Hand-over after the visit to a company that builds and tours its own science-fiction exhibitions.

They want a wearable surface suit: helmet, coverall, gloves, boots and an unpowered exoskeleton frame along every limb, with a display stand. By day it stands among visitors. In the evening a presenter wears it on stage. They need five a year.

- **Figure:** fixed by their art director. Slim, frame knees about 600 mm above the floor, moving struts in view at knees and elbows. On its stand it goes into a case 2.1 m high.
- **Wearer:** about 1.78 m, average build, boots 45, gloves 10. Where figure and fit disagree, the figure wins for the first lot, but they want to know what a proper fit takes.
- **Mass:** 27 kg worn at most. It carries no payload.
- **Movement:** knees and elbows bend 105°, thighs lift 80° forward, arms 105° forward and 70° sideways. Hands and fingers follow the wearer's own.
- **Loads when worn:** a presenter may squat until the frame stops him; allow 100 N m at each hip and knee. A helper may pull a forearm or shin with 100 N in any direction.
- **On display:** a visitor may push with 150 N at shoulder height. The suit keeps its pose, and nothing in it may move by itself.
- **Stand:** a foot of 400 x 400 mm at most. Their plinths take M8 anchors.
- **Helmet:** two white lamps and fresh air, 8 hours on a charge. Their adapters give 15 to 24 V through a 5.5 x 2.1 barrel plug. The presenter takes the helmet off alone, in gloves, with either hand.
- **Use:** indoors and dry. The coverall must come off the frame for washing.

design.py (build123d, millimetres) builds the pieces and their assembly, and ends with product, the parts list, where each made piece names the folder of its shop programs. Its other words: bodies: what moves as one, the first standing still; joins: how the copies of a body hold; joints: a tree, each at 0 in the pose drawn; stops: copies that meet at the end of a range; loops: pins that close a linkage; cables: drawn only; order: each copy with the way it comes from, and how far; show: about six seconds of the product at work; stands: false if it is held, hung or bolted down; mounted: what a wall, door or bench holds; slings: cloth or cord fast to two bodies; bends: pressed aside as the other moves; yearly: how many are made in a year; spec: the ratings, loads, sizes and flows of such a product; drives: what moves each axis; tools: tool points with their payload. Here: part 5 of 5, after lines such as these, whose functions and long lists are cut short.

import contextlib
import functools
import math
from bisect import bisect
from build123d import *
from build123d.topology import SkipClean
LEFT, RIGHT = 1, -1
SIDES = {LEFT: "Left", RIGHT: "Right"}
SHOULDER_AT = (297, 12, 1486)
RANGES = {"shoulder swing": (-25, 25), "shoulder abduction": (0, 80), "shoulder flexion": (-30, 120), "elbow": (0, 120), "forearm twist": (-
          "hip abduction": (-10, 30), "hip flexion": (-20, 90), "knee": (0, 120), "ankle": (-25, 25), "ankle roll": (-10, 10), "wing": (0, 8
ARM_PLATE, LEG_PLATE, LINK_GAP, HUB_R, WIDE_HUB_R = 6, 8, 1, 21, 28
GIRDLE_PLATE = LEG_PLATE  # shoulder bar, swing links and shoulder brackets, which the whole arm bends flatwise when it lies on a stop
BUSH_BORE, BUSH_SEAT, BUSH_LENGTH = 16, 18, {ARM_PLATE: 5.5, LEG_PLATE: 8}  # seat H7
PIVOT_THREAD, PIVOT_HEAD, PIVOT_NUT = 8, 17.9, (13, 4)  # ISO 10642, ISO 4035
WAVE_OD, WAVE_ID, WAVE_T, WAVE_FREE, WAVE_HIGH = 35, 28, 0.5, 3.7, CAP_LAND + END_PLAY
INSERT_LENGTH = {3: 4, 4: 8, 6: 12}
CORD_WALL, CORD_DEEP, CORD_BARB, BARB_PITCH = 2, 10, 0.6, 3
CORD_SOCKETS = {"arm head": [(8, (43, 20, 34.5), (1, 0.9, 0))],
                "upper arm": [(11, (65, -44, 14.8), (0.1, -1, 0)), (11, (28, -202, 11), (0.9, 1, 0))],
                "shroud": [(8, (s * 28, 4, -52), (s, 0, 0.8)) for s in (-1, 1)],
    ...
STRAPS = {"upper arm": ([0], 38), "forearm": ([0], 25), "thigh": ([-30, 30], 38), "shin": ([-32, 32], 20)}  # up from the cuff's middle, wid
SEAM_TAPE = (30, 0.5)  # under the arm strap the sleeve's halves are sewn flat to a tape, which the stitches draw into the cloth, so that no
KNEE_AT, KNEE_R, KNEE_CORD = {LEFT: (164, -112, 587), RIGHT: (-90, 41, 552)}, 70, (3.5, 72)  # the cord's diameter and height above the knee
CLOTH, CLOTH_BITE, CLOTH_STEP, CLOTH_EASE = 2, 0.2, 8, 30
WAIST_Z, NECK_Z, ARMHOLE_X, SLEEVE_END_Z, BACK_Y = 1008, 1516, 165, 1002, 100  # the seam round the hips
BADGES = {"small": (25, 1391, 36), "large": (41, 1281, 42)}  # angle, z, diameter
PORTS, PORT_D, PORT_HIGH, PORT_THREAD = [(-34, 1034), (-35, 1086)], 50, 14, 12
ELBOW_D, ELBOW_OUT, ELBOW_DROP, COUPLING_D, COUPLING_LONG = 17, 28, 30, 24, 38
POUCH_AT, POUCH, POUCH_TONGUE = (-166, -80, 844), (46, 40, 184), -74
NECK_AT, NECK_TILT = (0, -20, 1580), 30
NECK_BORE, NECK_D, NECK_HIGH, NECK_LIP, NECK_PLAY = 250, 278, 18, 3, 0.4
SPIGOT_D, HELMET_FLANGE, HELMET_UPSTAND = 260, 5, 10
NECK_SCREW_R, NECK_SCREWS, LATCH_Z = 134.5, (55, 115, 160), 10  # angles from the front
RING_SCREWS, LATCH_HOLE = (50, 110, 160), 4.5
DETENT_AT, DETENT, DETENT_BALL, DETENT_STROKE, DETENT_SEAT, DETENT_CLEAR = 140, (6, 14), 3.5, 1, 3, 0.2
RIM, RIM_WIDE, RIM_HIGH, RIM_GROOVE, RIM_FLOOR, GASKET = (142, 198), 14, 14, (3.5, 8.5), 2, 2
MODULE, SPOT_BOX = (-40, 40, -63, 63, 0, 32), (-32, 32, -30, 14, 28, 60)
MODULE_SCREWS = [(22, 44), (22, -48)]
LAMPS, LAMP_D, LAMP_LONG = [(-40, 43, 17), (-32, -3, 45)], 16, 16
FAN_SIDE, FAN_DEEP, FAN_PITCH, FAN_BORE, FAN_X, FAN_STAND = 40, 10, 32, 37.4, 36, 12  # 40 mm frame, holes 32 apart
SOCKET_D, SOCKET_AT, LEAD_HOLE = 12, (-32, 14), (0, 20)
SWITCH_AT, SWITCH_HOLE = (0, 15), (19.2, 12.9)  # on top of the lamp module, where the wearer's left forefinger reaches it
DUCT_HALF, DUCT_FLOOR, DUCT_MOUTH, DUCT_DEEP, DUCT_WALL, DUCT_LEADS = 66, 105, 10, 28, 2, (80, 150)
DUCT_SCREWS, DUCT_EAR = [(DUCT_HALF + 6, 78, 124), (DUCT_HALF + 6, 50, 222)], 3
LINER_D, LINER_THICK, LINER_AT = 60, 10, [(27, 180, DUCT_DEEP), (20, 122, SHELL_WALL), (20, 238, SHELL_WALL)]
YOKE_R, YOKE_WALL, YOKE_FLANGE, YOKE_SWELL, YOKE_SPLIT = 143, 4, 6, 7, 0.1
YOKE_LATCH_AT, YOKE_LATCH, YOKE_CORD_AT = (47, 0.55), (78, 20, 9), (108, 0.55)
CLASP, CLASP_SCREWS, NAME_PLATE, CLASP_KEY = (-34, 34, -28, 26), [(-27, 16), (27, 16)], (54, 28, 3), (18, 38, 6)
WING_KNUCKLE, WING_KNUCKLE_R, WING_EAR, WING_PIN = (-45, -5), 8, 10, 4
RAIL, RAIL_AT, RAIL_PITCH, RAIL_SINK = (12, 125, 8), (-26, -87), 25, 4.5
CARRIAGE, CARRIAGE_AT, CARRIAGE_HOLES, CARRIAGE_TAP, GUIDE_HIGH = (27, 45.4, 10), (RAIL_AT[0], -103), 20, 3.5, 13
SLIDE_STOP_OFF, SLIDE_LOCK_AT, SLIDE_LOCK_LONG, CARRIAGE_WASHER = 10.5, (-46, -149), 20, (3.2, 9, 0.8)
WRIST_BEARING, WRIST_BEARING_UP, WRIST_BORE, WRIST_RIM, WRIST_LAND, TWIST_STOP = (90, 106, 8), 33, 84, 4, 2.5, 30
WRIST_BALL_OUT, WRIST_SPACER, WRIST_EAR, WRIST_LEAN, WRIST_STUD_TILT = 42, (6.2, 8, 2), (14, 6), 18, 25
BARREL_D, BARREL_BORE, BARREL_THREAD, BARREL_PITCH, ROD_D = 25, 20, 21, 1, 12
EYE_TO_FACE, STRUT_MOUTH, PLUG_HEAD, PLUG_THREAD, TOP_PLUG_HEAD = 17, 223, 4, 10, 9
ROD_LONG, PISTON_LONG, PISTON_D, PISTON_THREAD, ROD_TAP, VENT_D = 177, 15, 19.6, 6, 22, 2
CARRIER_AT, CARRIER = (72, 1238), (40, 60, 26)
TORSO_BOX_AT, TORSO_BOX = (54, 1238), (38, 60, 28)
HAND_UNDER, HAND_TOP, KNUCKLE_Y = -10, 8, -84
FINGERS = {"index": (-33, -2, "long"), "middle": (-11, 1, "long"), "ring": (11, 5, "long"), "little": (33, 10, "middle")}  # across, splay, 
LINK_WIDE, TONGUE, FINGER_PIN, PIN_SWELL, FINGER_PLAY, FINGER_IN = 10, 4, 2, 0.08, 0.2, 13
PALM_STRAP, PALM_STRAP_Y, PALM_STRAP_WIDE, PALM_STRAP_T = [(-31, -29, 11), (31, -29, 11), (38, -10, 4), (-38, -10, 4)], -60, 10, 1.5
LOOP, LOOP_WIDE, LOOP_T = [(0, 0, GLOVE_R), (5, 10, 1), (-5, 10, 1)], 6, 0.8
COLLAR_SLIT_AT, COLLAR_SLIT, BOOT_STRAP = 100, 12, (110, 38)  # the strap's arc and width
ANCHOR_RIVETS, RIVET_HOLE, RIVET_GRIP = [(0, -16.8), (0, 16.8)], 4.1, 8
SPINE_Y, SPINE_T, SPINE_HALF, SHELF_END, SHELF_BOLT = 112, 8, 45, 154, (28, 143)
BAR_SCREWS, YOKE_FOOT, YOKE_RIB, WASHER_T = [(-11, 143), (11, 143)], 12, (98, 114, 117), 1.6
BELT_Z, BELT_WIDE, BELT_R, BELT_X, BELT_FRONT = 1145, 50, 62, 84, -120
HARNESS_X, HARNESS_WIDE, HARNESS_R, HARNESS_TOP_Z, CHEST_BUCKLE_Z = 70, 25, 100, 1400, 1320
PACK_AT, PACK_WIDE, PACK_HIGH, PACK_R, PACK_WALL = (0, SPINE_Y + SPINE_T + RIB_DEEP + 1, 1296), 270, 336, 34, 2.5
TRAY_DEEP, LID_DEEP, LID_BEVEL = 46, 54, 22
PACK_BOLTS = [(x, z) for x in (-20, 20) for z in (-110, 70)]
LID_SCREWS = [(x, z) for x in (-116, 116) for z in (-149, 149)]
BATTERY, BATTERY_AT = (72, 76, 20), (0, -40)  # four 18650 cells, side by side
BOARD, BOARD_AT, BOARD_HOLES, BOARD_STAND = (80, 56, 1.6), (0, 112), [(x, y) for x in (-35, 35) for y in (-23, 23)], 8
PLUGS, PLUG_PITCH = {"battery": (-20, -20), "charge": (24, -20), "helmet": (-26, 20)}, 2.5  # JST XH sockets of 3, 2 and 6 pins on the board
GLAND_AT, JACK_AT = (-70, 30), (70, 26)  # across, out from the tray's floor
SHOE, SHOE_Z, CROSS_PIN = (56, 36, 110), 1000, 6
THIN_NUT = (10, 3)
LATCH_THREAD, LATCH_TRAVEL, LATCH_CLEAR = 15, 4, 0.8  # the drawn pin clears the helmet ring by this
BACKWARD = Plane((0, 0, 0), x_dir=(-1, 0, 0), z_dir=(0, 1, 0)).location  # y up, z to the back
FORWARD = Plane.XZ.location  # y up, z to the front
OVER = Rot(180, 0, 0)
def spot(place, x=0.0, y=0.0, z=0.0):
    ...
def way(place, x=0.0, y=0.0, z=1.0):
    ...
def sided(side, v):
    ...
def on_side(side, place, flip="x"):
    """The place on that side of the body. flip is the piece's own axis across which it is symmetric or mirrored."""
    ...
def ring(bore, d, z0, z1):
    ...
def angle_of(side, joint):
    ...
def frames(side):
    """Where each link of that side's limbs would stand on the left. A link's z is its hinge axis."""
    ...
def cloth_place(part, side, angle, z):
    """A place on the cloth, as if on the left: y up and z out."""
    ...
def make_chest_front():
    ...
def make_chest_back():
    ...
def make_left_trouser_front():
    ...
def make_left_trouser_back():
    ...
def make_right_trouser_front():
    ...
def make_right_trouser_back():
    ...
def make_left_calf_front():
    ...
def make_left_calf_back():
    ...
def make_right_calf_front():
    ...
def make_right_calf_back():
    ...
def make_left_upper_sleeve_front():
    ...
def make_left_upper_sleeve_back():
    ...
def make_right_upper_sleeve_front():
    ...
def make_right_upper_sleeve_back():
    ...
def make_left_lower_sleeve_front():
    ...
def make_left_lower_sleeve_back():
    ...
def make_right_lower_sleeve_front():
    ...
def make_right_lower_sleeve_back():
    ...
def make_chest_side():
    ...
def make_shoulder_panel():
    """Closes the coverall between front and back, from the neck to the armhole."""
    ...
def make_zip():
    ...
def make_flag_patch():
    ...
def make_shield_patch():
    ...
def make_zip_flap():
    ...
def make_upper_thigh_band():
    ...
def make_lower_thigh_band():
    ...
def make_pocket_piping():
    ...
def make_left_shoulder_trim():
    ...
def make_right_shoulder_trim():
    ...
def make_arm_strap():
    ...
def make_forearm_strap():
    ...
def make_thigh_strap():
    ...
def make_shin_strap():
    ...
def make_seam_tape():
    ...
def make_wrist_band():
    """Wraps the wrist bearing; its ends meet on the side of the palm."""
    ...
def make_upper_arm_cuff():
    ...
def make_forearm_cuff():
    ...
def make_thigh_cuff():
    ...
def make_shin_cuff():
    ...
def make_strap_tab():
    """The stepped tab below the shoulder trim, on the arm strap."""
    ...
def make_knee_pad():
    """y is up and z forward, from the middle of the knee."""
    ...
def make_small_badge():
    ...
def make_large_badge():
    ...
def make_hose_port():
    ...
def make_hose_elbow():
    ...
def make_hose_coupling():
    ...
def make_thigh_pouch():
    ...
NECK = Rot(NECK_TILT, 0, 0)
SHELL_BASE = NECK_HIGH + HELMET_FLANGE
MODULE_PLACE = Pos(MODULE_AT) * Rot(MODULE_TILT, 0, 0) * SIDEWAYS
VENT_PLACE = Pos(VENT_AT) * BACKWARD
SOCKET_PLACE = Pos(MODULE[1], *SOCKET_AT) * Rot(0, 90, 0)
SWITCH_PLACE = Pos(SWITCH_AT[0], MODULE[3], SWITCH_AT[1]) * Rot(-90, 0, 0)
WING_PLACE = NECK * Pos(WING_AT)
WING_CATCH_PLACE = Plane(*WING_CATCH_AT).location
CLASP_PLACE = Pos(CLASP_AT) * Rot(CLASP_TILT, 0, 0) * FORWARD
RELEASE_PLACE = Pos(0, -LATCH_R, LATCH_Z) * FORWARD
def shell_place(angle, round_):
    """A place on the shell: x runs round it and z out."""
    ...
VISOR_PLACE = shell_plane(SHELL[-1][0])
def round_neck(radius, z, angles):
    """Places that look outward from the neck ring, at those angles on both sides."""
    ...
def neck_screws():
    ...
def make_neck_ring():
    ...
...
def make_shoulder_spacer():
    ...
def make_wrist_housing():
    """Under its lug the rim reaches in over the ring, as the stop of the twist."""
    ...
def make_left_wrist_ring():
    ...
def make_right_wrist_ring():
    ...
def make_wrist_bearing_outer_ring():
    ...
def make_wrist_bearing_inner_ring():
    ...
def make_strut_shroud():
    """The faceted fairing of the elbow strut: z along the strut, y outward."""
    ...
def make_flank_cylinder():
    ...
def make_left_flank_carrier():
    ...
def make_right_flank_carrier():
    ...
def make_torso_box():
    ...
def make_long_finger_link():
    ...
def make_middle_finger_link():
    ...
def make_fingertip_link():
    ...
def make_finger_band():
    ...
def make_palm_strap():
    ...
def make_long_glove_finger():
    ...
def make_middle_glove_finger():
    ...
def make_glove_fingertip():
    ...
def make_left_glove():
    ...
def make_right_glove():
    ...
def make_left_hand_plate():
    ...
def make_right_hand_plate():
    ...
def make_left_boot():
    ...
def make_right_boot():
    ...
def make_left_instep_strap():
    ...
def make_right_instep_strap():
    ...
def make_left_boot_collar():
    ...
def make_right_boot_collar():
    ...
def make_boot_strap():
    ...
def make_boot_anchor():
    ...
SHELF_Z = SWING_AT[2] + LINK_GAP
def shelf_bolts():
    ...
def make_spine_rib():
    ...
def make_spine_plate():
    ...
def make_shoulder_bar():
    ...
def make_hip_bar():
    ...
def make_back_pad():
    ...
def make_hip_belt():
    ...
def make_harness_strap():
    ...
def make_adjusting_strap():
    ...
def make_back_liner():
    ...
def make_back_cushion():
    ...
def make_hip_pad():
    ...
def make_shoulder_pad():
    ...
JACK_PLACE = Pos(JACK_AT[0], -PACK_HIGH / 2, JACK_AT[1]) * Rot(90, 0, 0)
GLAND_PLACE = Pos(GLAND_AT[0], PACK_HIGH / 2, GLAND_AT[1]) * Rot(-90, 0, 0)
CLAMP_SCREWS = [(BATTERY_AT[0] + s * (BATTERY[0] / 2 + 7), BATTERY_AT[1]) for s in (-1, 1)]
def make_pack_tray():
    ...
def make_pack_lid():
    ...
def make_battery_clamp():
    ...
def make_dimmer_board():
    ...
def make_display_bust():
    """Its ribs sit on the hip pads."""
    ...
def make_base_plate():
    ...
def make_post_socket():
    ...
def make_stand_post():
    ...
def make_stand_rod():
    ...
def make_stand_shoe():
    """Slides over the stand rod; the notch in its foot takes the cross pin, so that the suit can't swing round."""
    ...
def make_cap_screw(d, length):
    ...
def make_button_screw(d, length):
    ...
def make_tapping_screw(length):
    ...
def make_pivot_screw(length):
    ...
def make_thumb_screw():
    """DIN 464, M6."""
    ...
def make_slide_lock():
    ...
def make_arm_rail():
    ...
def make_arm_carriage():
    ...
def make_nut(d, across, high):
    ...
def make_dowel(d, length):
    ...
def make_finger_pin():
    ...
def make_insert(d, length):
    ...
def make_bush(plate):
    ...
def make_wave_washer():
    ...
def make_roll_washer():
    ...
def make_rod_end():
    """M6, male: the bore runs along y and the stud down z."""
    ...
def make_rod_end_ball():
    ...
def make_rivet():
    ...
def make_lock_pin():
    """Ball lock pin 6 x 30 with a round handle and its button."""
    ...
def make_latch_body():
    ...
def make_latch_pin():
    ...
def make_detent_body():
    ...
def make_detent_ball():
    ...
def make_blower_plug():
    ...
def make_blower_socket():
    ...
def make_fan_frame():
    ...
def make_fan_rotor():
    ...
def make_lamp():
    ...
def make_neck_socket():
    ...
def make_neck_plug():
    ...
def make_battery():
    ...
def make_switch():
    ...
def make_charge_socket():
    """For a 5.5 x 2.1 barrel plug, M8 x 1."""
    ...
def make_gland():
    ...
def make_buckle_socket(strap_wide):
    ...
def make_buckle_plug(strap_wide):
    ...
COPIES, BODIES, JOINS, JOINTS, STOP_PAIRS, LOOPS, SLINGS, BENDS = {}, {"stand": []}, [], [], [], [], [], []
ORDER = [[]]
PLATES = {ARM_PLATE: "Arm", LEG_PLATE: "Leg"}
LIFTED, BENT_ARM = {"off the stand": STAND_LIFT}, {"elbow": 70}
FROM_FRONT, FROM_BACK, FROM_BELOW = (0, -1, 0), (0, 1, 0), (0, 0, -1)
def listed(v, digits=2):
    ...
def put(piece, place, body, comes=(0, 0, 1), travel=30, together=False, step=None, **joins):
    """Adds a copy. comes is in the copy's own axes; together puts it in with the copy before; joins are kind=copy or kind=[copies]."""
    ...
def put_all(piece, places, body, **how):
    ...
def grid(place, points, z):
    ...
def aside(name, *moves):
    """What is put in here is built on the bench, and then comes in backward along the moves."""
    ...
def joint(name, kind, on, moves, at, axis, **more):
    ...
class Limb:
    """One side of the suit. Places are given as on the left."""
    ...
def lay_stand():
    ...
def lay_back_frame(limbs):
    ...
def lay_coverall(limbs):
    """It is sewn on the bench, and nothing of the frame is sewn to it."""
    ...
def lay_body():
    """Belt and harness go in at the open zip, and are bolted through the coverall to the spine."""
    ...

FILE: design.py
def lay_trimmings(front, side):
    for size, (angle, z, _) in BADGES.items():
        put(f"{size.capitalize()} badge", cloth_place("chest", LEFT, angle, z) * Pos(0, 0, -CLOTH_BITE), "torso", glue=front)
    put("Torso box", cloth_place("chest", LEFT, *TORSO_BOX_AT), "torso", glue=front)
    put("Thigh pouch", Pos(POUCH_AT), "right thigh", FROM_FRONT, 60, glue="Thigh strap-4")
    for k, (angle, z) in enumerate(PORTS):
        place = cloth_place("chest", LEFT, angle, z) * Pos(0, 0, -CLOTH_BITE)
        with aside(f"hose port {k + 1}", way(place) * 80):
            put("Hose port", place, "torso", glue=side)
            elbow = put("Hose elbow", place * Pos(0, 0, PORT_HIGH), "torso")
            if k == 0:
                put("Hose coupling", place * Pos(0, -ELBOW_DROP, PORT_HIGH + ELBOW_OUT) * Rot(90, 0, 0), "torso", glue=elbow)


def lay_yoke(limbs):
    at, neck = Pos(NECK_AT), Pos(NECK_AT) * NECK
    with aside("yoke", (0, 0, 45), (0, -55, 60), (0, 0, 190)):
        put("Neck ring", neck, "torso")
        for limb in limbs:
            half = limb.put("Own yoke", at, "torso", comes=(1, 0, 0))
            for x, y in neck_screws()[:3]:
                limb.put("Cap screw M4x16", neck * Pos(x, y, -YOKE_FLANGE) * OVER, "torso", travel=16.5, then=way(neck, -x, -y, 0) * 100)
            limb.put("Yoke latch", at * LATCH_PLACE, "torso")
            limb.put_all("Tapping screw 2.9x13", grid(at * LATCH_PLACE, LATCH_SCREWS, 3), "torso")
            wing = limb.put("Own wing", at * WING_PLACE, "wing", comes=(0.05, 0, 1), travel=9, then=Vector(60, 0, 0))
            limb.put("Wing pin", at * WING_PLACE * Pos(0, WING_KNUCKLE[0] - WING_EAR, 0) * BACKWARD, "torso", travel=70, glue=half)
            limb.put("Wing catch", at * WING_PLACE * WING_CATCH_PLACE, "wing", "y", glue=wing)
            limb.joint("wing", "hinge", "torso", "wing", at * WING_PLACE * FORWARD, 1, RANGES["wing"], holds_by="hand")
        clasp = put("Yoke clasp", at * CLASP_PLACE, "torso")
        put_all("Tapping screw 2.9x13", grid(at * CLASP_PLACE, CLASP_SCREWS, 3), "torso")
        put("Name plate", at * CLASP_PLACE * NAME_PLACE, "torso", glue=clasp)
    # The yoke lifts off by hand once its two thumb screws are out and its cord is unplugged. Its two latches are dummies
    put_all("Thumb screw", grid(Location(), shelf_bolts(), SHELF_Z + GIRDLE_PLATE + YOKE_FOOT), "torso", travel=35)


PACK = Pos(PACK_AT) * BACKWARD
BOARD_PLACE = PACK * Pos(*BOARD_AT, PACK_WALL + BOARD_STAND)

def lay_backpack():
    with aside("backpack", (0, 40, 0)):
        tray = put("Pack tray", PACK, "torso")
        clamp = grid(PACK, CLAMP_SCREWS, PACK_WALL + BATTERY[2])
        put_all("Insert M4", grid(PACK, LID_SCREWS, TRAY_DEEP), "torso", press=tray)
        put_all("Insert M3", grid(BOARD_PLACE, BOARD_HOLES, 0) + clamp, "torso", press=tray)
        put("Charge socket", PACK * JACK_PLACE, "torso")
        put("Charge socket nut", PACK * JACK_PLACE * Pos(0, 0, -PACK_WALL) * OVER, "torso")
        put("Cable gland", PACK * GLAND_PLACE, "torso")
        put("Gland nut", PACK * GLAND_PLACE * Pos(0, 0, -PACK_WALL) * OVER, "torso")
        put("Dimmer board", BOARD_PLACE, "torso", travel=50)
        put_all("Button screw M3x6", grid(BOARD_PLACE, BOARD_HOLES, BOARD[2]), "torso")
    put_all("Cap screw M4x40", grid(PACK, PACK_BOLTS, PACK_WALL), "torso")
    put("Battery", PACK * Pos(*BATTERY_AT, PACK_WALL), "torso", travel=50)
    put("Battery clamp", PACK * Pos(0, 0, PACK_WALL + BATTERY[2]), "torso")
    put_all("Button screw M3x8", [p * Pos(0, 0, 3) for p in clamp], "torso")
    put("Pack lid", PACK * Pos(0, 0, TRAY_DEEP), "torso")
    put_all("Cap screw M4x12", grid(PACK, LID_SCREWS, TRAY_DEEP + 5), "torso", travel=70)


def lay_helmet(limbs):
    at, neck = Pos(NECK_AT), Pos(NECK_AT) * NECK
    with aside("helmet", way(neck) * 220):
        shell = put("Helmet shell", at, "helmet")
        put_all("Insert M3", grid(at * MODULE_PLACE, MODULE_SCREWS, 0), "helmet", press=shell)
        put_all("Insert M3", [at * place for place in duct_screws()], "helmet", press=shell)
        for limb in limbs:
            fan = at * VENT_PLACE * Pos(-limb.side * FAN_X, 0, -FAN_STAND - FAN_DEEP)
            put("Blower frame", fan, "helmet", FROM_BELOW)
            put("Blower rotor", fan, limb.named("blower"), together=True)
            joint(limb.named("blower"), "hinge", "helmet", limb.named("blower"), fan.position, way(fan))
            plug = at * fan_plug(-limb.side * FAN_X)
            put("Blower plug", plug, "helmet", travel=8, press=put("Blower socket", plug, "helmet", FROM_BACK, glue=shell))
        put_all("Tapping screw 2.9x19", [p * OVER for p in grid(at * VENT_PLACE, fan_screws(), -FAN_STAND - FAN_DEEP)], "helmet")
        duct = put("Air duct", at, "helmet", step={"path": [listed(way(VISOR_PLACE, 0, -1, 0.6) * 60), listed(way(VISOR_PLACE) * 250)]})
        put_all("Button screw M3x8", [at * place * Pos(0, 0, DUCT_EAR) for place in duct_screws()], "helmet")
        for angle, round_, deep in LINER_AT:
            put("Liner pad", at * shell_place(angle, round_) * OVER * Pos(0, 0, deep + 3), "helmet", glue=duct if deep == DUCT_DEEP else shell)
        module = put("Lamp module", at * MODULE_PLACE, "helmet")
        put_all("Button screw M3x8", grid(at * MODULE_PLACE, MODULE_SCREWS, 4), "helmet", travel=40)
        put_all("Lamp", [at * MODULE_PLACE * p * Pos(0, 0, 2) for p in lamp_places()], "helmet", glue=module)
        put("Master switch", at * MODULE_PLACE * SWITCH_PLACE, "helmet", snap=module)
        put("Neck socket", at * MODULE_PLACE * SOCKET_PLACE, "helmet", glue=module)
        rim = put("Visor rim", at, "helmet", tuple(way(VISOR_PLACE)), glue=shell)
        put("Visor gasket", at * VISOR_PLACE * Pos(0, 0, RIM_FLOOR), "helmet", glue=rim)
        put("Visor", at * VISOR_PLACE * Pos(0, 0, VISOR_SEAT), "helmet")
        for place in rim_screws():
            put("Tapping screw 2.9x19", at * VISOR_PLACE * place, "helmet", travel=21)
        put("Helmet ring", neck, "helmet", FROM_BELOW)
        for place in round_neck(NECK_D / 2 - 4, SHELL_BASE + HELMET_UPSTAND / 2, RING_SCREWS):
            put("Button screw M3x8", neck * place, "helmet", travel=12)
    put("Neck plug", at * MODULE_PLACE * SOCKET_PLACE * Pos(0, 0, 3), "helmet", press="Neck socket-1")  # its contact springs hold it
    for limb in limbs:
        detent = neck * round_neck(SPIGOT_D / 2 + DETENT_CLEAR, LATCH_Z, [DETENT_AT])[0] * OVER
        limb.put("Helmet detent", detent, "torso", comes=FROM_BELOW, glue="Neck ring-1")  # set to depth with thread lock, as is the latch
        limb.put("Helmet detent ball", detent, "detent", together=True)
        limb.joint("detent", "slide", "torso", "detent", detent, -1, (0, DETENT_STROKE))
    latch = neck * RELEASE_PLACE
    with aside("helmet release", way(latch) * 40):
        put("Helmet latch", latch, "torso", glue="Neck ring-1")
        knob = put("Helmet latch pin", latch, "latch", together=True)
        frame = put("Key frame", latch, "latch", FROM_BELOW, 50, glue=knob)
        put("Clasp key", latch * KEY_PLACE, "latch", glue=frame)
    joint("latch", "slide", "torso", "latch", latch.position, way(latch), range=[0, LATCH_TRAVEL])
    # Once the latch is drawn, the helmet is lifted by hand, and pushes the two balls back.
    joint("helmet off", "slide", "torso", "helmet", NECK_AT, way(neck), range=[0, 40], comes_out=True, holds_by="hand",
          after={"latch": LATCH_TRAVEL, **{limb.named("detent"): DETENT_STROKE for limb in limbs}})


def lay_out():
    limbs = [Limb(side) for side in SIDES]
    lay_stand()
    hip_bar, shoulder_bar = lay_back_frame(limbs)
    for limb in limbs:
        limb.boot()
        limb.leg(hip_bar)
        limb.arm(shoulder_bar)
        limb.wrist()
        limb.hand()
    fronts = lay_coverall(limbs)
    lay_body()
    for limb in limbs:
        limb.strap_in(fronts[limb.side])
    lay_trimmings(fronts[LEFT], fronts[RIGHT])
    lay_yoke(limbs)
    lay_backpack()
    lay_helmet(limbs)


lay_out()


def copies(piece, shape):
    return [place * shape for place in COPIES[piece]]


if __name__ == "__main__":
    assembly = Compound(children=[
        *copies("Base plate", make_base_plate()),  # Base plate
        *copies("Post socket", make_post_socket()),  # Post socket
        *copies("Stand post", make_stand_post()),  # Stand post
        *copies("Stand rod", make_stand_rod()),  # Stand rod
        *copies("Cross pin", make_dowel(CROSS_PIN, 40)),  # Cross pin
        *copies("Spine plate", make_spine_plate()),  # Spine plate
        *copies("Hip bar", make_hip_bar()),  # Hip bar
        *copies("Stand shoe", make_stand_shoe()),  # Stand shoe
        *copies("Spine rib", make_spine_rib()),  # Spine rib
        *copies("Button screw M6x35", make_button_screw(6, 35)),  # Button screw M6x35
        *copies("Shoulder bar", make_shoulder_bar()),  # Shoulder bar
        *copies("Leg pivot bush", make_bush(LEG_PLATE)),  # Leg pivot bush
        *copies("Arm pivot bush", make_bush(ARM_PLATE)),  # Arm pivot bush
        *copies("Left boot collar", make_left_boot_collar()),  # Left boot collar
        *copies("Boot anchor", make_boot_anchor()),  # Boot anchor
        *copies("Anchor rivet", make_rivet()),  # Anchor rivet
        *copies("Left boot", make_left_boot()),  # Left boot
        *copies("Left instep strap", make_left_instep_strap()),  # Left instep strap
        *copies("Boot strap", make_boot_strap()),  # Boot strap
        *copies("Ankle block", make_ankle_block()),  # Ankle block
        *copies("Stop pin 6x16", make_dowel(6, 16)),  # Stop pin 6x16
        *copies("Thrust washer", make_thrust_washer()),  # Thrust washer
        *copies("Roll washer", make_roll_washer()),  # Roll washer
        *copies("Lock pin", make_lock_pin()),  # Lock pin
        *copies("Left hip arm", make_left_hip_arm()),  # Left hip arm
        *copies("Stop pin 8x16", make_dowel(8, 16)),  # Stop pin 8x16
        *copies("Wide thrust washer", make_wide_thrust_washer()),  # Wide thrust washer
        *copies("Cap washer", make_cap_washer()),  # Cap washer
        *copies("Wave washer", make_wave_washer()),  # Wave washer
        *copies("Leg pivot cap", make_leg_pivot_cap()),  # Leg pivot cap
        *copies("Countersunk screw M8x30", make_pivot_screw(30)),  # Countersunk screw M8x30
        *copies("Thin nut M8", make_nut(PIVOT_THREAD, *PIVOT_NUT)),  # Thin nut M8
        *copies("Plain thrust washer", make_plain_thrust_washer()),  # Plain thrust washer
        *copies("Shoulder thrust washer", make_shoulder_thrust_washer()),  # Shoulder thrust washer
        *copies("Stop guard", make_stop_guard()),  # Stop guard
        *copies("Thigh link", make_thigh_link()),  # Thigh link
        *copies("Thigh top link", make_thigh_top_link()),  # Thigh top link
        *copies("Cap screw M5x16", make_cap_screw(5, 16)),  # Cap screw M5x16
        *copies("Cap screw M8x8", make_cap_screw(8, 8)),  # Cap screw M8x8
        *copies("Shin link", make_shin_link()),  # Shin link
        *copies("Shin end link", make_shin_end_link()),  # Shin end link
        *copies("Left thigh cover", make_left_thigh_cover()),  # Left thigh cover
        *copies("Button screw M4x8", make_button_screw(4, 8)),  # Button screw M4x8
        *copies("Thigh cuff", make_thigh_cuff()),  # Thigh cuff
        *copies("Insert M4", make_insert(4, INSERT_LENGTH[4])),  # Insert M4
        *copies("Left shin cover", make_left_shin_cover()),  # Left shin cover
        *copies("Shin cuff", make_shin_cuff()),  # Shin cuff
        *copies("Left shin end cover", make_left_shin_end_cover()),  # Left shin end cover
        *copies("Left knee lug", make_left_knee_lug()),  # Left knee lug
        *copies("Cap screw M5x20", make_cap_screw(5, 20)),  # Cap screw M5x20
        *copies("Long spacer", make_long_spacer()),  # Long spacer
        *copies("Cap screw M6x50", make_cap_screw(6, 50)),  # Cap screw M6x50
        *copies("Thin nut M6", make_nut(6, *THIN_NUT)),  # Thin nut M6
        *copies("Cap screw M6x20", make_cap_screw(6, 20)),  # Cap screw M6x20
        *copies("Left swing link", make_left_swing_link()),  # Left swing link
        *copies("Stop pin 8x14", make_dowel(8, 14)),  # Stop pin 8x14
        *copies("Arm pivot cap", make_arm_pivot_cap()),  # Arm pivot cap
        *copies("Left shoulder bracket", make_left_shoulder_bracket()),  # Left shoulder bracket
        *copies("Countersunk screw M8x25", make_pivot_screw(25)),  # Countersunk screw M8x25
        *copies("Arm head link", make_arm_head_link()),  # Arm head link
        *copies("Cap screw M6x6", make_cap_screw(6, 6)),  # Cap screw M6x6
        *copies("Arm rail", make_arm_rail()),  # Arm rail
        *copies("Cap screw M3x8", make_cap_screw(3, 8)),  # Cap screw M3x8
        *copies("Arm carriage", make_arm_carriage()),  # Arm carriage
        *copies("Cap screw M5x6", make_cap_screw(5, 6)),  # Cap screw M5x6
        *copies("Upper arm link", make_upper_arm_link()),  # Upper arm link
        *copies("Carriage washer", ring(*CARRIAGE_WASHER[:2], 0, CARRIAGE_WASHER[2])),  # Carriage washer
        *copies("Cap screw M3x10", make_cap_screw(3, 10)),  # Cap screw M3x10
        *copies("Slide lock", make_slide_lock()),  # Slide lock
        *copies("Forearm link", make_forearm_link()),  # Forearm link
        *copies("Stop pin 6x12", make_dowel(6, 12)),  # Stop pin 6x12
        *copies("Left arm head cover", make_left_arm_head_cover()),  # Left arm head cover
        *copies("Left upper arm cover", make_left_upper_arm_cover()),  # Left upper arm cover
        *copies("Upper arm cuff", make_upper_arm_cuff()),  # Upper arm cuff
        *copies("Button screw M4x12", make_button_screw(4, 12)),  # Button screw M4x12
        *copies("Button screw M4x16", make_button_screw(4, 16)),  # Button screw M4x16
        *copies("Left forearm cover", make_left_forearm_cover()),  # Left forearm cover
        *copies("Forearm cuff", make_forearm_cuff()),  # Forearm cuff
        *copies("Shoulder disc", make_shoulder_disc()),  # Shoulder disc
        *copies("Shoulder spacer", make_shoulder_spacer()),  # Shoulder spacer
        *copies("Strut rod", make_strut_rod()),  # Strut rod
        *copies("Strut piston", make_strut_piston()),  # Strut piston
        *copies("Strut guide", make_strut_guide()),  # Strut guide
        *copies("Strut barrel", make_strut_barrel()),  # Strut barrel
        *copies("Strut cap", make_strut_cap()),  # Strut cap
        *copies("Strut shroud", make_strut_shroud()),  # Strut shroud
        *copies("Rod end", make_rod_end()),  # Rod end
        *copies("Rod end ball", make_rod_end_ball()),  # Rod end ball
        *copies("Left hand plate", make_left_hand_plate()),  # Left hand plate
        *copies("Wrist housing", make_wrist_housing()),  # Wrist housing
        *copies("Wrist bearing outer ring", make_wrist_bearing_outer_ring()),  # Wrist bearing outer ring
        *copies("Wrist bearing inner ring", make_wrist_bearing_inner_ring()),  # Wrist bearing inner ring
        *copies("Left wrist ring", make_left_wrist_ring()),  # Left wrist ring
        *copies("Right wrist ring", make_right_wrist_ring()),  # Right wrist ring
        *copies("Short insert M6", make_insert(6, WRIST_EAR[1])),  # Short insert M6
        *copies("Insert M6", make_insert(6, INSERT_LENGTH[6])),  # Insert M6
        *copies("Wrist spacer", ring(*WRIST_SPACER[:2], 0, WRIST_SPACER[2])),  # Wrist spacer
        *copies("Button screw M6x20", make_button_screw(6, 20)),  # Button screw M6x20
        *copies("Palm strap", make_palm_strap()),  # Palm strap
        *copies("Long finger link", make_long_finger_link()),  # Long finger link
        *copies("Finger pin", make_finger_pin()),  # Finger pin
        *copies("Middle finger link", make_middle_finger_link()),  # Middle finger link
        *copies("Fingertip link", make_fingertip_link()),  # Fingertip link
        *copies("Finger band", make_finger_band()),  # Finger band
        *copies("Cap screw M6x40", make_cap_screw(6, 40)),  # Cap screw M6x40
        *copies("Left glove", make_left_glove()),  # Left glove
        *copies("Long glove finger", make_long_glove_finger()),  # Long glove finger
        *copies("Middle glove finger", make_middle_glove_finger()),  # Middle glove finger
        *copies("Glove fingertip", make_glove_fingertip()),  # Glove fingertip
        *copies("Right boot collar", make_right_boot_collar()),  # Right boot collar
        *copies("Right boot", make_right_boot()),  # Right boot
        *copies("Right instep strap", make_right_instep_strap()),  # Right instep strap
        *copies("Right hip arm", make_right_hip_arm()),  # Right hip arm
        *copies("Right thigh cover", make_right_thigh_cover()),  # Right thigh cover
        *copies("Right shin cover", make_right_shin_cover()),  # Right shin cover
        *copies("Right shin end cover", make_right_shin_end_cover()),  # Right shin end cover
        *copies("Right knee lug", make_right_knee_lug()),  # Right knee lug
        *copies("Right swing link", make_right_swing_link()),  # Right swing link
        *copies("Right shoulder bracket", make_right_shoulder_bracket()),  # Right shoulder bracket
        *copies("Right arm head cover", make_right_arm_head_cover()),  # Right arm head cover
        *copies("Right upper arm cover", make_right_upper_arm_cover()),  # Right upper arm cover
        *copies("Right forearm cover", make_right_forearm_cover()),  # Right forearm cover
        *copies("Right hand plate", make_right_hand_plate()),  # Right hand plate
        *copies("Right glove", make_right_glove()),  # Right glove
        *copies("Back pad", make_back_pad()),  # Back pad
        *copies("Pad spacer", ring(6.2, 12, 0, SPINE_Y - BACK_Y)),  # Pad spacer
        *copies("Chest back", make_chest_back()),  # Chest back
        *copies("Hip belt", make_hip_belt()),  # Hip belt
        *copies("Harness strap", make_harness_strap()),  # Harness strap
        *copies("Adjusting strap", make_adjusting_strap()),  # Adjusting strap
        *copies("Washer M6", ring(6.4, 12, 0, WASHER_T)),  # Washer M6
        *copies("Button screw M6x25", make_button_screw(6, 25)),  # Button screw M6x25
        *copies("Back liner", make_back_liner()),  # Back liner
        *copies("Back cushion", make_back_cushion()),  # Back cushion
        *copies("Hip pad", make_hip_pad()),  # Hip pad
        *copies("Shoulder pad", make_shoulder_pad()),  # Shoulder pad
        *copies("Display bust", make_display_bust()),  # Display bust
        *copies("Belt buckle socket", make_buckle_socket(BELT_WIDE)),  # Belt buckle socket
        *copies("Belt buckle plug", make_buckle_plug(BELT_WIDE)),  # Belt buckle plug
        *copies("Chest buckle socket", make_buckle_socket(HARNESS_WIDE)),  # Chest buckle socket
        *copies("Chest buckle plug", make_buckle_plug(HARNESS_WIDE)),  # Chest buckle plug
        *copies("Zip", make_zip()),  # Zip
        *copies("Chest front", make_chest_front()),  # Chest front
        *copies("Chest side", make_chest_side()),  # Chest side
        *copies("Arm strap", make_arm_strap()),  # Arm strap
        *copies("Forearm strap", make_forearm_strap()),  # Forearm strap
        *copies("Thigh strap", make_thigh_strap()),  # Thigh strap
        *copies("Shin strap", make_shin_strap()),  # Shin strap
        *copies("Left upper sleeve back", make_left_upper_sleeve_back()),  # Left upper sleeve back
        *copies("Left upper sleeve front", make_left_upper_sleeve_front()),  # Left upper sleeve front
        *copies("Left lower sleeve back", make_left_lower_sleeve_back()),  # Left lower sleeve back
        *copies("Left lower sleeve front", make_left_lower_sleeve_front()),  # Left lower sleeve front
        *copies("Left trouser back", make_left_trouser_back()),  # Left trouser back
        *copies("Left trouser front", make_left_trouser_front()),  # Left trouser front
        *copies("Left calf back", make_left_calf_back()),  # Left calf back
        *copies("Left calf front", make_left_calf_front()),  # Left calf front
        *copies("Shoulder panel", make_shoulder_panel()),  # Shoulder panel
        *copies("Wrist band", make_wrist_band()),  # Wrist band
        *copies("Seam tape", make_seam_tape()),  # Seam tape
        *copies("Knee pad", make_knee_pad()),  # Knee pad
        *copies("Strap tab", make_strap_tab()),  # Strap tab
        *copies("Left shoulder trim", make_left_shoulder_trim()),  # Left shoulder trim
        *copies("Left flank carrier", make_left_flank_carrier()),  # Left flank carrier
        *copies("Flank cylinder", make_flank_cylinder()),  # Flank cylinder
        *copies("Right upper sleeve back", make_right_upper_sleeve_back()),  # Right upper sleeve back
        *copies("Right upper sleeve front", make_right_upper_sleeve_front()),  # Right upper sleeve front
        *copies("Right lower sleeve back", make_right_lower_sleeve_back()),  # Right lower sleeve back
        *copies("Right lower sleeve front", make_right_lower_sleeve_front()),  # Right lower sleeve front
        *copies("Right trouser back", make_right_trouser_back()),  # Right trouser back
        *copies("Right trouser front", make_right_trouser_front()),  # Right trouser front
        *copies("Right calf back", make_right_calf_back()),  # Right calf back
        *copies("Right calf front", make_right_calf_front()),  # Right calf front
        *copies("Right shoulder trim", make_right_shoulder_trim()),  # Right shoulder trim
        *copies("Right flank carrier", make_right_flank_carrier()),  # Right flank carrier
        *copies("Zip flap", make_zip_flap()),  # Zip flap
        *copies("Flag patch", make_flag_patch()),  # Flag patch
        *copies("Shield patch", make_shield_patch()),  # Shield patch
        *copies("Upper thigh band", make_upper_thigh_band()),  # Upper thigh band
        *copies("Lower thigh band", make_lower_thigh_band()),  # Lower thigh band
        *copies("Pocket piping", make_pocket_piping()),  # Pocket piping
        *copies("Small badge", make_small_badge()),  # Small badge
        *copies("Large badge", make_large_badge()),  # Large badge
        *copies("Torso box", make_torso_box()),  # Torso box
        *copies("Thigh pouch", make_thigh_pouch()),  # Thigh pouch
        *copies("Hose port", make_hose_port()),  # Hose port
        *copies("Hose elbow", make_hose_elbow()),  # Hose elbow
        *copies("Hose coupling", make_hose_coupling()),  # Hose coupling
        *copies("Neck ring", make_neck_ring()),  # Neck ring
        *copies("Left yoke", make_left_yoke()),  # Left yoke
        *copies("Cap screw M4x16", make_cap_screw(4, 16)),  # Cap screw M4x16
        *copies("Yoke latch", make_yoke_latch()),  # Yoke latch
        *copies("Tapping screw 2.9x13", make_tapping_screw(13)),  # Tapping screw 2.9x13
        *copies("Left wing", make_left_wing()),  # Left wing
        *copies("Wing pin", make_dowel(WING_PIN, 60)),  # Wing pin
        *copies("Wing catch", make_wing_catch()),  # Wing catch
        *copies("Right yoke", make_right_yoke()),  # Right yoke
        *copies("Right wing", make_right_wing()),  # Right wing
        *copies("Yoke clasp", make_yoke_clasp()),  # Yoke clasp
        *copies("Clasp key", make_clasp_key()),  # Clasp key
        *copies("Name plate", make_name_plate()),  # Name plate
        *copies("Thumb screw", make_thumb_screw()),  # Thumb screw
        *copies("Pack tray", make_pack_tray()),  # Pack tray
        *copies("Insert M3", make_insert(3, INSERT_LENGTH[3])),  # Insert M3
        *copies("Charge socket", make_charge_socket()),  # Charge socket
        *copies("Charge socket nut", make_nut(8, 13, 4)),  # Charge socket nut
        *copies("Cable gland", make_gland()),  # Cable gland
        *copies("Gland nut", make_nut(12, 17, 3)),  # Gland nut
        *copies("Dimmer board", make_dimmer_board()),  # Dimmer board
        *copies("Button screw M3x6", make_button_screw(3, 6)),  # Button screw M3x6
        *copies("Cap screw M4x40", make_cap_screw(4, 40)),  # Cap screw M4x40
        *copies("Battery", make_battery()),  # Battery
        *copies("Battery clamp", make_battery_clamp()),  # Battery clamp
        *copies("Button screw M3x8", make_button_screw(3, 8)),  # Button screw M3x8
        *copies("Pack lid", make_pack_lid()),  # Pack lid
        *copies("Cap screw M4x12", make_cap_screw(4, 12)),  # Cap screw M4x12
        *copies("Helmet shell", make_helmet_shell()),  # Helmet shell
        *copies("Blower frame", make_fan_frame()),  # Blower frame
        *copies("Blower rotor", make_fan_rotor()),  # Blower rotor
        *copies("Blower socket", make_blower_socket()),  # Blower socket
        *copies("Blower plug", make_blower_plug()),  # Blower plug
        *copies("Tapping screw 2.9x19", make_tapping_screw(19)),  # Tapping screw 2.9x19
        *copies("Air duct", make_air_duct()),  # Air duct
        *copies("Liner pad", make_liner_pad()),  # Liner pad
        *copies("Lamp module", make_lamp_module()),  # Lamp module
        *copies("Lamp", make_lamp()),  # Lamp
        *copies("Master switch", make_switch()),  # Master switch
        *copies("Neck socket", make_neck_socket()),  # Neck socket
        *copies("Visor rim", make_visor_rim()),  # Visor rim
        *copies("Visor gasket", make_visor_gasket()),  # Visor gasket
        *copies("Visor", make_visor()),  # Visor
        *copies("Helmet ring", make_helmet_ring()),  # Helmet ring
        *copies("Neck plug", make_neck_plug()),  # Neck plug
        *copies("Helmet detent", make_detent_body()),  # Helmet detent
        *copies("Helmet detent ball", make_detent_ball()),  # Helmet detent ball
        *copies("Key frame", make_key_frame()),  # Key frame
        *copies("Helmet latch", make_latch_body()),  # Helmet latch
        *copies("Helmet latch pin", make_latch_pin()),  # Helmet latch pin
    ])


def made(material, finish, *names, **more):
    """A name that begins with "Own" stands for a left and a right piece."""
    names = dict.fromkeys(name.replace("Own", word) for name in names for word in SIDES.values())
    return {name: {"folder": name.lower().replace(" ", "_"), "material": material, "finish": finish, **more} for name in names}


def bought(what, material, finish, grams, *threads, **more):
    return {"bought": what, "material": material, "finish": finish, "grams": grams, **({"threads": list(threads)} if threads else {}), **more}


def thread(male, d, pitch, start, end):
    start, end = ([0, 0, p] if isinstance(p, (int, float)) else list(p) for p in (start, end))
    return {"male": male, "d": d, "pitch": pitch, "from": start, "to": end}


ALUMINIUM, SHEET_ALUMINIUM = "aluminium 6061-T6", "aluminium 5052-H32"
BLACK, GUNMETAL, GREY, SILVER, RED, SUIT = "#1d1e20 paint", "#303236 paint", "#3d4045 paint", "#a9adb2 paint", "#a8241c paint", "#1f2022 fabric"
STANDARDS = {"Cap screw": "ISO4762", "Button screw": "ISO7380", "Tapping screw": "TAPPING"}
ROD_END, LATCH, BLOWER, GLOVE = "rod end M6, male, right-hand, bore 6, 6 kN", "index plunger M8x1, pin 4, travel 4, no rest position", "axial fan 40 x 10 with brushless motor, 5 V 0.9 W", "work glove, size 10"
GUIDE = f"profile rail and carriage miniature {RAIL[0]}, long, {RAIL[1]} long, 3.72 kN"
PLUNGER = "ball plunger M{} x {}, slot, steel, 7 to 14 N".format(*DETENT)
PIECES = {
    **made("fabric", SUIT, "Chest front", "Chest side", "Chest back", "Shoulder panel", "Zip flap", *(f"Own {part} {half}" for part in ("trouser", "calf", "upper sleeve", "lower sleeve") for half in ("front", "back"))),
    **made("fabric", "#292a2c fabric", "Hip belt", "Harness strap", "Adjusting strap", "Wrist band"),
    **made("fabric", "#2c333c fabric", "Upper thigh band", "Lower thigh band"),
    **made("fabric", "#c8281e fabric", "Flag patch"),
    **made("fabric", "#4f94c8 fabric", "Shield patch"),
    **made("foam", "#222222 foam", "Back pad", "Back liner", "Back cushion", "Hip pad", "Shoulder pad", "Liner pad", "Visor gasket"),
    **made("PETG", "clear", "Visor"),
    **made("FR4", "#1f6b3a plastic", "Dimmer board"),
    **made("PA12", BLACK, "Helmet shell", "Air duct", "Visor rim", "Lamp module", "Own wing", "Own flank carrier", "Strap tab", "Pack tray", "Pack lid", "Battery clamp",
           "Upper arm cuff", "Forearm cuff", "Thigh cuff", "Shin cuff", "Wrist housing", "Own wrist ring"),
    **made("PA12", GUNMETAL, "Own yoke", "Yoke clasp", "Own arm head cover", "Own upper arm cover", "Own forearm cover", "Shoulder disc", "Strut shroud", "Thigh pouch"),
    **made("PA12", GREY, "Own thigh cover", "Own shin cover", "Own shin end cover", "Knee pad", "Own boot collar", "Own instep strap"),
    **made("PA12", SILVER, "Yoke latch", "Key frame", "Wing catch", "Own hand plate", "Long finger link", "Middle finger link", "Fingertip link"),
    **made("PA12", RED, "Torso box", "Clasp key", "Small badge"),
    **made("PA12", "#2f6aa8 paint", "Large badge"),
    **made(ALUMINIUM, "#303236 anodised aluminium", *(f"{link.capitalize()} link" for link in CORES), "Shoulder bar", "Spine rib", "Own swing link", "Ankle block", "Stand shoe", "Flank cylinder"),
    **made(SHEET_ALUMINIUM, "#303236 anodised aluminium", "Spine plate", "Hip bar", "Own hip arm", "Own shoulder bracket"),
    **made(ALUMINIUM, "aluminium", "Arm pivot cap", "Leg pivot cap", "Own knee lug", "Long spacer", "Shoulder spacer", "Hose port", "Name plate"),
    **made(ALUMINIUM, "#1d1e20 anodised aluminium", "Neck ring", "Helmet ring"),
    **made(ALUMINIUM, "#1d1e20 anodised aluminium", "Strut barrel",
           threads=[thread(False, BARREL_THREAD, BARREL_PITCH, z, z + PLUG_THREAD + 2) for z in (0, BARREL_LONG - PLUG_THREAD - 2)]),
    **made(ALUMINIUM, "#1d1e20 anodised aluminium", "Strut cap", threads=[thread(True, BARREL_THREAD, BARREL_PITCH, 2, PLUG_THREAD)]),
    **made("acetal (POM)", "black plastic", "Strut guide", threads=[thread(True, BARREL_THREAD, BARREL_PITCH, 2, PLUG_THREAD)]),
    **made("acetal (POM)", "white plastic", "Strut piston", threads=[thread(False, PISTON_THREAD, 1, 0, PISTON_LONG)]),
    **made("acetal (POM)", "black plastic", "Thrust washer", "Wide thrust washer", "Plain thrust washer", "Shoulder thrust washer", "Cap washer", "Stop guard"),
    **made("stainless steel 303", "stainless steel", "Strut rod", threads=[thread(True, PISTON_THREAD, 1, ROD_LONG + 2, ROD_LONG + PISTON_LONG)]),
    **made("stainless steel 304", "stainless steel", "Boot anchor"),
    **made("structural steel S355", "#34373b paint", "Base plate", "Post socket", "Stand post", "Stand rod"),
    **{name: {"bought": f"{STANDARDS[kind]} {size}", "finish": "blackened steel"} for name in COPIES for kind, _, size in [name.rpartition(" ")] if kind in STANDARDS},
    **{f"Insert M{d}": {"bought": f"INSERT M{d}x{length}"} for d, length in INSERT_LENGTH.items()},
    **{name: {"bought": f"ISO10642 {name.split()[-1]}", "finish": "bright steel"} for name in COPIES if name.startswith("Countersunk screw")},
    **{name: {"bought": f"ISO2338 {name.split()[-1]}"} for name in COPIES if name.startswith("Stop pin")},
    "Thin nut M6": {"bought": "ISO4035 M6"},
    "Thin nut M8": {"bought": "ISO4035 M8"},
    "Washer M6": {"bought": "ISO7089 M6"},
    "Finger pin": bought(f"centre-knurled hinge pin {FINGER_PIN} x {LINK_WIDE}, straight knurl {TONGUE} long", "stainless steel 303", "bright steel", 0.3),
    "Cross pin": {"bought": f"ISO2338 {CROSS_PIN}x40"},
    "Wing pin": {"bought": f"ISO2338 {WING_PIN}x60"},
    "Anchor rivet": {"bought": f"RIVET 4x{RIVET_GRIP}"},
    "Master switch": {"bought": "SWITCH rocker"},
    "Charge socket": {"bought": "JACK 5.5x2.1"},
    "Charge socket nut": {"bought": "ISO4035 M8x1"},
    "Cable gland": {"bought": "GLAND M12"},

    "Gland nut": bought("gland lock nut M12 x 1.5", "pa6", "black plastic", 0.5, thread(False, 12, 1.5, 0, 3)),
    "Pad spacer": bought("spacer sleeve 6.2 x 12 x 12", "aluminium", "aluminium", 2.7),
    "Carriage washer": bought("large washer {} x {} x {}, ISO 7093".format(*CARRIAGE_WASHER), "steel", "zinc steel", 0.35),
    "Short insert M6": {"bought": f"INSERT M6x{WRIST_EAR[1]}"},
    "Wrist spacer": bought("spacer sleeve {} x {} x {}".format(*WRIST_SPACER), "stainless steel 304", "stainless steel", 0.3),
    **{f"Wrist bearing {which} ring": bought("thin section bearing {} x {} x {}, four-point, sealed".format(*WRIST_BEARING), "bearing steel", "bright steel", grams) for which, grams in (("outer", 60), ("inner", 55))},
    "Finger band": bought(f"elastic webbing band {LOOP_WIDE} x 70, sewn to a loop", "fabric", SUIT, 0.2),
    **{f"{word} pivot bush": bought(f"plain bush {BUSH_BORE} x {BUSH_SEAT} x {BUSH_LENGTH[plate]}, plastic", "filled pa6 with solid lubricant", "dark grey plastic", round(0.08 * BUSH_LENGTH[plate], 1))
       for plate, word in PLATES.items()},
    "Wave washer": bought(f"wave spring {WAVE_ID} x {WAVE_OD} x {WAVE_T}, 17-7 PH, free height {WAVE_FREE}, 100 N at {WAVE_HIGH}", "stainless spring steel", "bright steel", 1.4),
    "Thumb screw": bought("knurled thumb screw M6 x 30, with collar, head 24 x 15", "steel", "blackened steel", 33, thread(True, 6, 1, 0, -30)),
    "Slide lock": bought(f"set screw with nylon tip M5 x {SLIDE_LOCK_LONG}, socket 2.5", "steel", "blackened steel", 2.4, thread(True, 5, 0.8, 0, 2 - SLIDE_LOCK_LONG)),
    "Arm rail": bought(GUIDE, "stainless steel 420", "bright steel", 81),
    "Arm carriage": bought(GUIDE, "stainless steel 420", "bright steel", 54, *(thread(False, 3, 0.5, (*at, GUIDE_HIGH), (*at, GUIDE_HIGH - CARRIAGE_TAP)) for at in CARRIAGE_TAPS)),
    "Roll washer": bought("wave spring washer DIN137 B 6.4 x 12 x 0.5, for M6", "spring steel", "bright steel", 0.32),
    "Rod end": bought(ROD_END, "zinc steel", "zinc steel", 13.6, thread(True, 6, 1, -36, -14)),
    "Rod end ball": bought(ROD_END, "bearing steel", "chrome", 5.4),
    "Lock pin": bought("ball lock pin 6 x 30, round handle, stainless, 16 kN double shear", "stainless steel 304", "black plastic", 14.6),
    "Helmet latch": bought(LATCH, "zinc steel", "blackened steel", 6, thread(True, 8, 1, -1, -LATCH_THREAD)),
    "Helmet latch pin": bought(LATCH, "steel pin, blackened, with a pa6 knob", "black", 6),
    "Helmet detent": bought(PLUNGER, "steel", "blackened steel", 2.36, thread(True, DETENT[0], 1, 0, -DETENT[1])),
    "Helmet detent ball": bought(PLUNGER, "bearing steel", "bright steel", 0.18),
    "Blower socket": bought("wire-to-wire socket, keyed, 2 pins, pitch 2.5, 3 A", "pa6", "white plastic", 0.6),
    "Blower plug": bought("wire-to-wire plug, keyed, 2 pins, pitch 2.5, 3 A", "pa6", "white plastic", 0.3),
    "Blower frame": bought(BLOWER, "pbt, glass-filled", "black plastic", 9.9),
    "Blower rotor": bought(BLOWER, "pbt, glass-filled, on a steel ring magnet", "dark grey plastic", 6.8),
    "Lamp": bought("white LED lamp with lens, 16 mm, 5 V 0.5 W", "acrylic", "#e8ecf0 plastic", 5),
    "Neck socket": bought("pull-apart panel socket, keyed, 6 pins, 2 A", "pa6", "black plastic", 6),
    "Neck plug": bought("pull-apart cable plug, keyed, 6 pins, 2 A", "pa6", "black plastic", 7),
    "Battery": bought("lithium-ion pack 2S2P 18650, 7.4 V 5.2 Ah, with protection board and thermistor", "lithium cells in shrink sleeve", "#2a5db0 plastic", 200),
    **{f"{kind} buckle {half}": bought(f"side-release buckle {wide} mm, acetal, black", "pom", "black plastic", grams)
       for kind, wide, grams in (("Belt", BELT_WIDE, 11.5), ("Chest", HARNESS_WIDE, 3.5)) for half in ("socket", "plug")},
    **{name: bought(f"hook-and-loop strap {wide} x {long}", "fabric", "#292a2c fabric", round(wide * long / 1200, 1))
       for name, wide, long in (("Arm strap", STRAPS["upper arm"][1], 450), ("Forearm strap", STRAPS["forearm"][1], 400), ("Thigh strap", STRAPS["thigh"][1], 560),
                                ("Shin strap", STRAPS["shin"][1], 500), ("Boot strap", BOOT_STRAP[1], 140), ("Palm strap", PALM_STRAP_WIDE, 280))},
    "Hose elbow": bought("hose elbow, stud M12 x 1.5, spigot 12", "brass", "nickel", 70, thread(True, PORT_THREAD, 1.5, 0, -9)),
    "Hose coupling": bought("push-on coupling sleeve 12", "aluminium", "#8c8468 paint", 34),
    "Zip": bought("concealed two-way nylon zip, size 5, 500 long", "fabric", SUIT, 14),
    "Seam tape": bought(f"cotton twill tape {SEAM_TAPE[0]} x 330", "fabric", SUIT, 2),
    "Pocket piping": bought("piping cord 8 mm, cloth covered", "fabric", "#2a2c31 fabric", 9),
    "Long glove finger": bought(GLOVE, "fabric", SUIT, 1.3),
    "Middle glove finger": bought(GLOVE, "fabric", SUIT, 0.8),
    "Glove fingertip": bought(GLOVE, "fabric", SUIT, 0.9),
    **{f"{word} glove": bought(GLOVE, "fabric", SUIT, 45) for word in SIDES.values()},
    **{f"{word} shoulder trim": bought(f"gathered cloth cord 25 mm, {word.lower()} length", "fabric", "#292a2c fabric", 30) for word in SIDES.values()},
    **{f"{word} boot": bought(f"high work boot with rear zip, size 45, {word.lower()}", "rubber", "#333436 rubber", 1050) for word in SIDES.values()},
    "Display bust": bought("mannequin bust with head stub", "glass-fibre laminate", "#b9bcc0 paint", 1700),
}


def lead(d, finish, *points):
    """points: (body, where, direction)"""
    return {"d": d, "finish": finish, "through": [[body, listed(p, 1), listed(Vector(toward).normalized())] for body, p, toward in points]}


def seen_from(body, place, side=LEFT):
    return lambda p, toward: (body, sided(side, spot(place, *p)), sided(side, way(place, *toward)))


def dummy_cords(side):
    """Cords and hoses that carry nothing, with slack for the joints that they cross."""
    word = SIDES[side].lower()
    on = {link: seen_from(f"{word} {link}", frames(side)[link], side) for link in ("arm head", "upper arm", "forearm", "hand")}
    on["shroud"] = seen_from(f"{word} elbow barrel", on_side(side, COPIES["Strut shroud"][side == RIGHT]), side)
    on["yoke"] = seen_from("torso", Pos(NECK_AT) * yoke_place(*YOKE_CORD_AT), side)
    on["ribs"], on["carrier"] = (seen_from("torso", cloth_place("chest", LEFT, CARRIER_AT[0], z), side) for z in (1310, CARRIER_AT[1]))

    def socket(host, k, sense):
        """From a socket's floor out to its mouth (sense 1), or the other way."""
        _, at, toward = CORD_SOCKETS[host][k]
        out = Vector(toward).normalized()
        return [on[host](Vector(at) - out * deep, out * sense) for deep in (CORD_DEEP, 0)[::sense]]

    upper, fore, black, copper = seen_from(f"{word} arm head", frames(side)["upper arm"], side), on["forearm"], "black rubber", "#8a4526 rubber"
    over_shoulder = lead(8, black, *socket("yoke", 0, 1), ("torso", (232, 82, 1600), (1, 0, 0)), upper((26, 38, 30), (0.35, -1, 0.3)), upper((46, -40, 36), (0.25, -1, 0)), *socket("shroud", 1, -1))
    return [
        lead(8, black, *socket("arm head", 0, 1), upper((105, 48, 22), (1, 0, 0.1)), upper((156, -15, 30), (0, -1, 0)), *socket("shroud", 0, -1)),
        lead(11, copper, *socket("upper arm", 0, 1), on["upper arm"]((62, -115, 14), (-0.15, -1, 0)), *socket("upper arm", 1, -1)),
        *(lead(4.5, black, *socket("forearm", k, 1), fore((183 + 7 * k, -124 - 14 * k, 24 + 7 * k), (0.1, -1, 0)), fore((120 + 21 * k, -258 - 7 * k, 8), (-0.7, -1, -0.2)),
               *socket("hand", k, -1)) for k in (0, 1)),
        lead(6, copper, on["ribs"]((0, 0, 0), (0, -0.3, 1)), *socket("carrier", 0, -1)),  # its upper end is stitched to the cloth
    ] + [over_shoulder] * (side == LEFT)


def knee_cord(side):
    """The elastic cord that runs round the leg from the top of the knee pad."""
    places = [cloth_place("calf", side, angle, KNEE_AT[side][2] + KNEE_CORD[1]) for angle in range(30, 331, 30)]
    return lead(KNEE_CORD[0], "black rubber", *(seen_from(f"{SIDES[side].lower()} shin", place, side)((0, 0, KNEE_CORD[0] / 2 + 0.5), (1, 0, 0)) for place in places))


def wiring():
    pack, board, gland = (seen_from("torso", place) for place in (PACK, BOARD_PLACE, PACK * GLAND_PLACE))
    module, vent, duct = (seen_from("helmet", Pos(NECK_AT) * place) for place in (MODULE_PLACE, VENT_PLACE, Pos(DUCT_HALF, *DUCT_LEADS)))
    red, black, (x, y), floor = "red plastic", "black plastic", BATTERY_AT, -PACK_HIGH / 2
    pin = lambda plug, k, sense=-1: board((PLUGS[plug][0] + k * PLUG_PITCH, PLUGS[plug][1], BOARD[2]), (0, 0, sense))
    over = lambda plug, k, off: board((PLUGS[plug][0] + 4 * k + off, PLUGS[plug][1] - 16, 22), (-off / 14, 1, 0))
    leads = [
        *(lead(2, finish, pack((x - 10 + 4 * k, y + BATTERY[1] / 2, 14), (0, 1, 0.3)), over("battery", k, 0), pin("battery", k)) for k, finish in enumerate((red, black, "white plastic"))),
        *(lead(2, finish, *(pack((JACK_AT[0] - 2 + 4 * k, up, JACK_AT[1]), (0, 1, 0)) for up in (floor + 13, 20)), over("charge", k, 12), pin("charge", k)) for k, finish in enumerate((red, black))),
        lead(5, "black rubber", pin("helmet", 2.5, 1), pack((-48, 134, 34), (-1, 0.2, 0)), gland((0, 0, -10), (0, 0, 1)),
             gland((0, 0, 60), (0, 0, 1)), ("torso", (140, 135, 1590), (0.5, -0.7, 1)), module((MODULE[1] + 25, *SOCKET_AT), (-1, 0, 0))),
    ]
    for k, finish in ((-1, red), (1, black)):
        socket = lambda up: module((MODULE[1] - 12, SOCKET_AT[0] + k, SOCKET_AT[1] + up), (-1, 0, 0))
        tab = SWITCH_AT[0] + 3.5 * k
        leads.append(lead(1.3, red, socket(-4.5), module((16 + k, 0, SWITCH_AT[1] + 5), (-0.3, 1, 0)), module((tab, MODULE[3] - 17, SWITCH_AT[1]), (0, 1, 0))))
        for (lx, ly, lz), up in zip(LAMPS, (1, 3)):
            leads.append(lead(1.3, finish, socket(up), module((k, (ly - 26) / 2, (lz + 17) / 2), (-0.3, 1, (lz - 17) / 25)), module((lx + LAMP_LONG - 2, ly + k, lz), (-1, 0, 0))))
        for fan, up in ((-FAN_X, -1), (FAN_X, -3)):
            hole = lambda z: module((LEAD_HOLE[0] + k, LEAD_HOLE[1] + 2 + up, z), (0, 0, -1))
            plug = seen_from("helmet", Pos(NECK_AT) * fan_plug(fan) * Pos(k * PLUG_PITCH / 2, 0))
            leads.append(lead(1.3, finish, socket(up), module((8 + k, -5, 12 + up), (-0.3, 1, 0)), hole(1), hole(-24), duct((0, k, 2 + up), (-1, 0.3, 0)),
                              plug((0, 20, -22), (0, -1, 0)), plug((0, 0, -12), (0, 0, 1))))
            leads.append(lead(1.3, finish, plug((0, 0, 3), (0, 0, 1)), plug((0, 18, 17), (fan / FAN_X, 2, 0)), vent((fan + k, FAN_SIDE / 2 - 0.7, -FAN_STAND - FAN_DEEP), (fan / FAN_X, 0, 1))))
    return leads


# Supply: battery 7.4 V -> J1 -> fuse 2 A -> J2 -> master switch on the helmet -> J2 -> regulator, 5 V rail, 0.56 A in all.
# Two blowers (0.36 A) hang on the rail, and two lamps (0.2 A) on the dimmer's transistor; they and the switch take the six cores of the neck lead.
# Charging: a 15 to 24 V adapter -> J3 -> blocking diode -> charge controller, 8.4 V and 1 A, which reads the pack's thermistor on J1.
# No limb is driven, so there is no brake, encoder or stop circuit.
CABLES = [*dummy_cords(LEFT), *dummy_cords(RIGHT), *map(knee_cord, SIDES), *wiring()]


def gesture(side, grip=0, **angles):
    """One side's joints, from true angles; those that aren't named stand as on the display."""
    word, angles = SIDES[side].lower(), {name.replace("_", " "): angle for name, angle in angles.items()}
    turns = {name: angles[name] - angle_of(side, name) if name in angles else 0 for name in [*RANGES, "arm slide"] if name != "finger"}
    turns |= {f"{finger} {k}": grip for finger in FINGERS for k in (1, 2, 3) if grip}
    return {f"{word} {name.replace('wrist', 'wrist.turn')}": turn for name, turn in turns.items()}


READY = {"wing": 20, "shoulder_abduction": 12, "arm_slide": -12, "elbow": 30}
STEPPING = {**READY, "hip_flexion": 55, "knee": 85, "ankle": 5, "hip_abduction": 8, "ankle_roll": 2, "shoulder_flexion": -20, "shoulder_swing": -4}
PUSHING = {**READY, "hip_flexion": -10, "knee": 8, "ankle": 12, "hip_abduction": 7, "shoulder_flexion": 25, "elbow": 70, "shoulder_swing": 4}
LIFTING = {"wing": 60, "shoulder_abduction": 30, "arm_slide": -29, "shoulder_flexion": 45, "elbow": 85, "forearm_twist": -50, "wrist": 25, "grip": 40, "hip_flexion": 30, "knee": 50, "ankle": 18, "hip_abduction": 10}

product = {
    "name": "Surface suit with unpowered exoskeleton",
    "yearly": 5,
    "pieces": PIECES,
    "bodies": BODIES,
    "joins": JOINS,
    "joints": JOINTS,
    "stops": STOP_PAIRS,
    "loops": LOOPS,
    "slings": SLINGS,
    "bends": BENDS,
    "drives": [{"joint": f"{word.lower()} blower", "by": [f"Blower frame-{k}", f"Blower rotor-{k}"], "rated": 0.0003, "peak": 0.0008, "speed": 36000} for k, word in enumerate(SIDES.values(), 1)],
    "tools": [{"on": f"{word} hand plate-1", "at": listed(sided(side, spot(frames(side)["hand"], 0, KNUCKLE_Y, -25))), "payload_kg": 0} for side, word in SIDES.items()],  # the wearer carries
    "cables": CABLES,
    "order": ORDER[0],
    "show": [{"move": {**LIFTED, **gesture(LEFT, **READY), **gesture(RIGHT, **READY)}, "seconds": 1},
             {"light": True, "seconds": 0.2},
             {"move": {**gesture(LEFT, **STEPPING), **gesture(RIGHT, **PUSHING), "left blower": 1440, "right blower": 1440}, "seconds": 1.4},
             {"move": {**gesture(LEFT, **PUSHING), **gesture(RIGHT, **STEPPING)}, "seconds": 1.6},
             {"move": {**gesture(LEFT, **LIFTING), **gesture(RIGHT, **LIFTING)}, "seconds": 1.8}],
    "stands": False,
    "mounted": ["Base plate-1"],
    "spec": {"grams": 37500, "size": [None, None, 1905], "volts": 7.4, "watts": 3.2, "run_hours": 8,
             "loads": [{"on": "Spine plate-1", "newtons": 150, "way": [0, 1, 0], "at": [0, SPINE_Y, SHOULDER_AT[2]]}]},
}
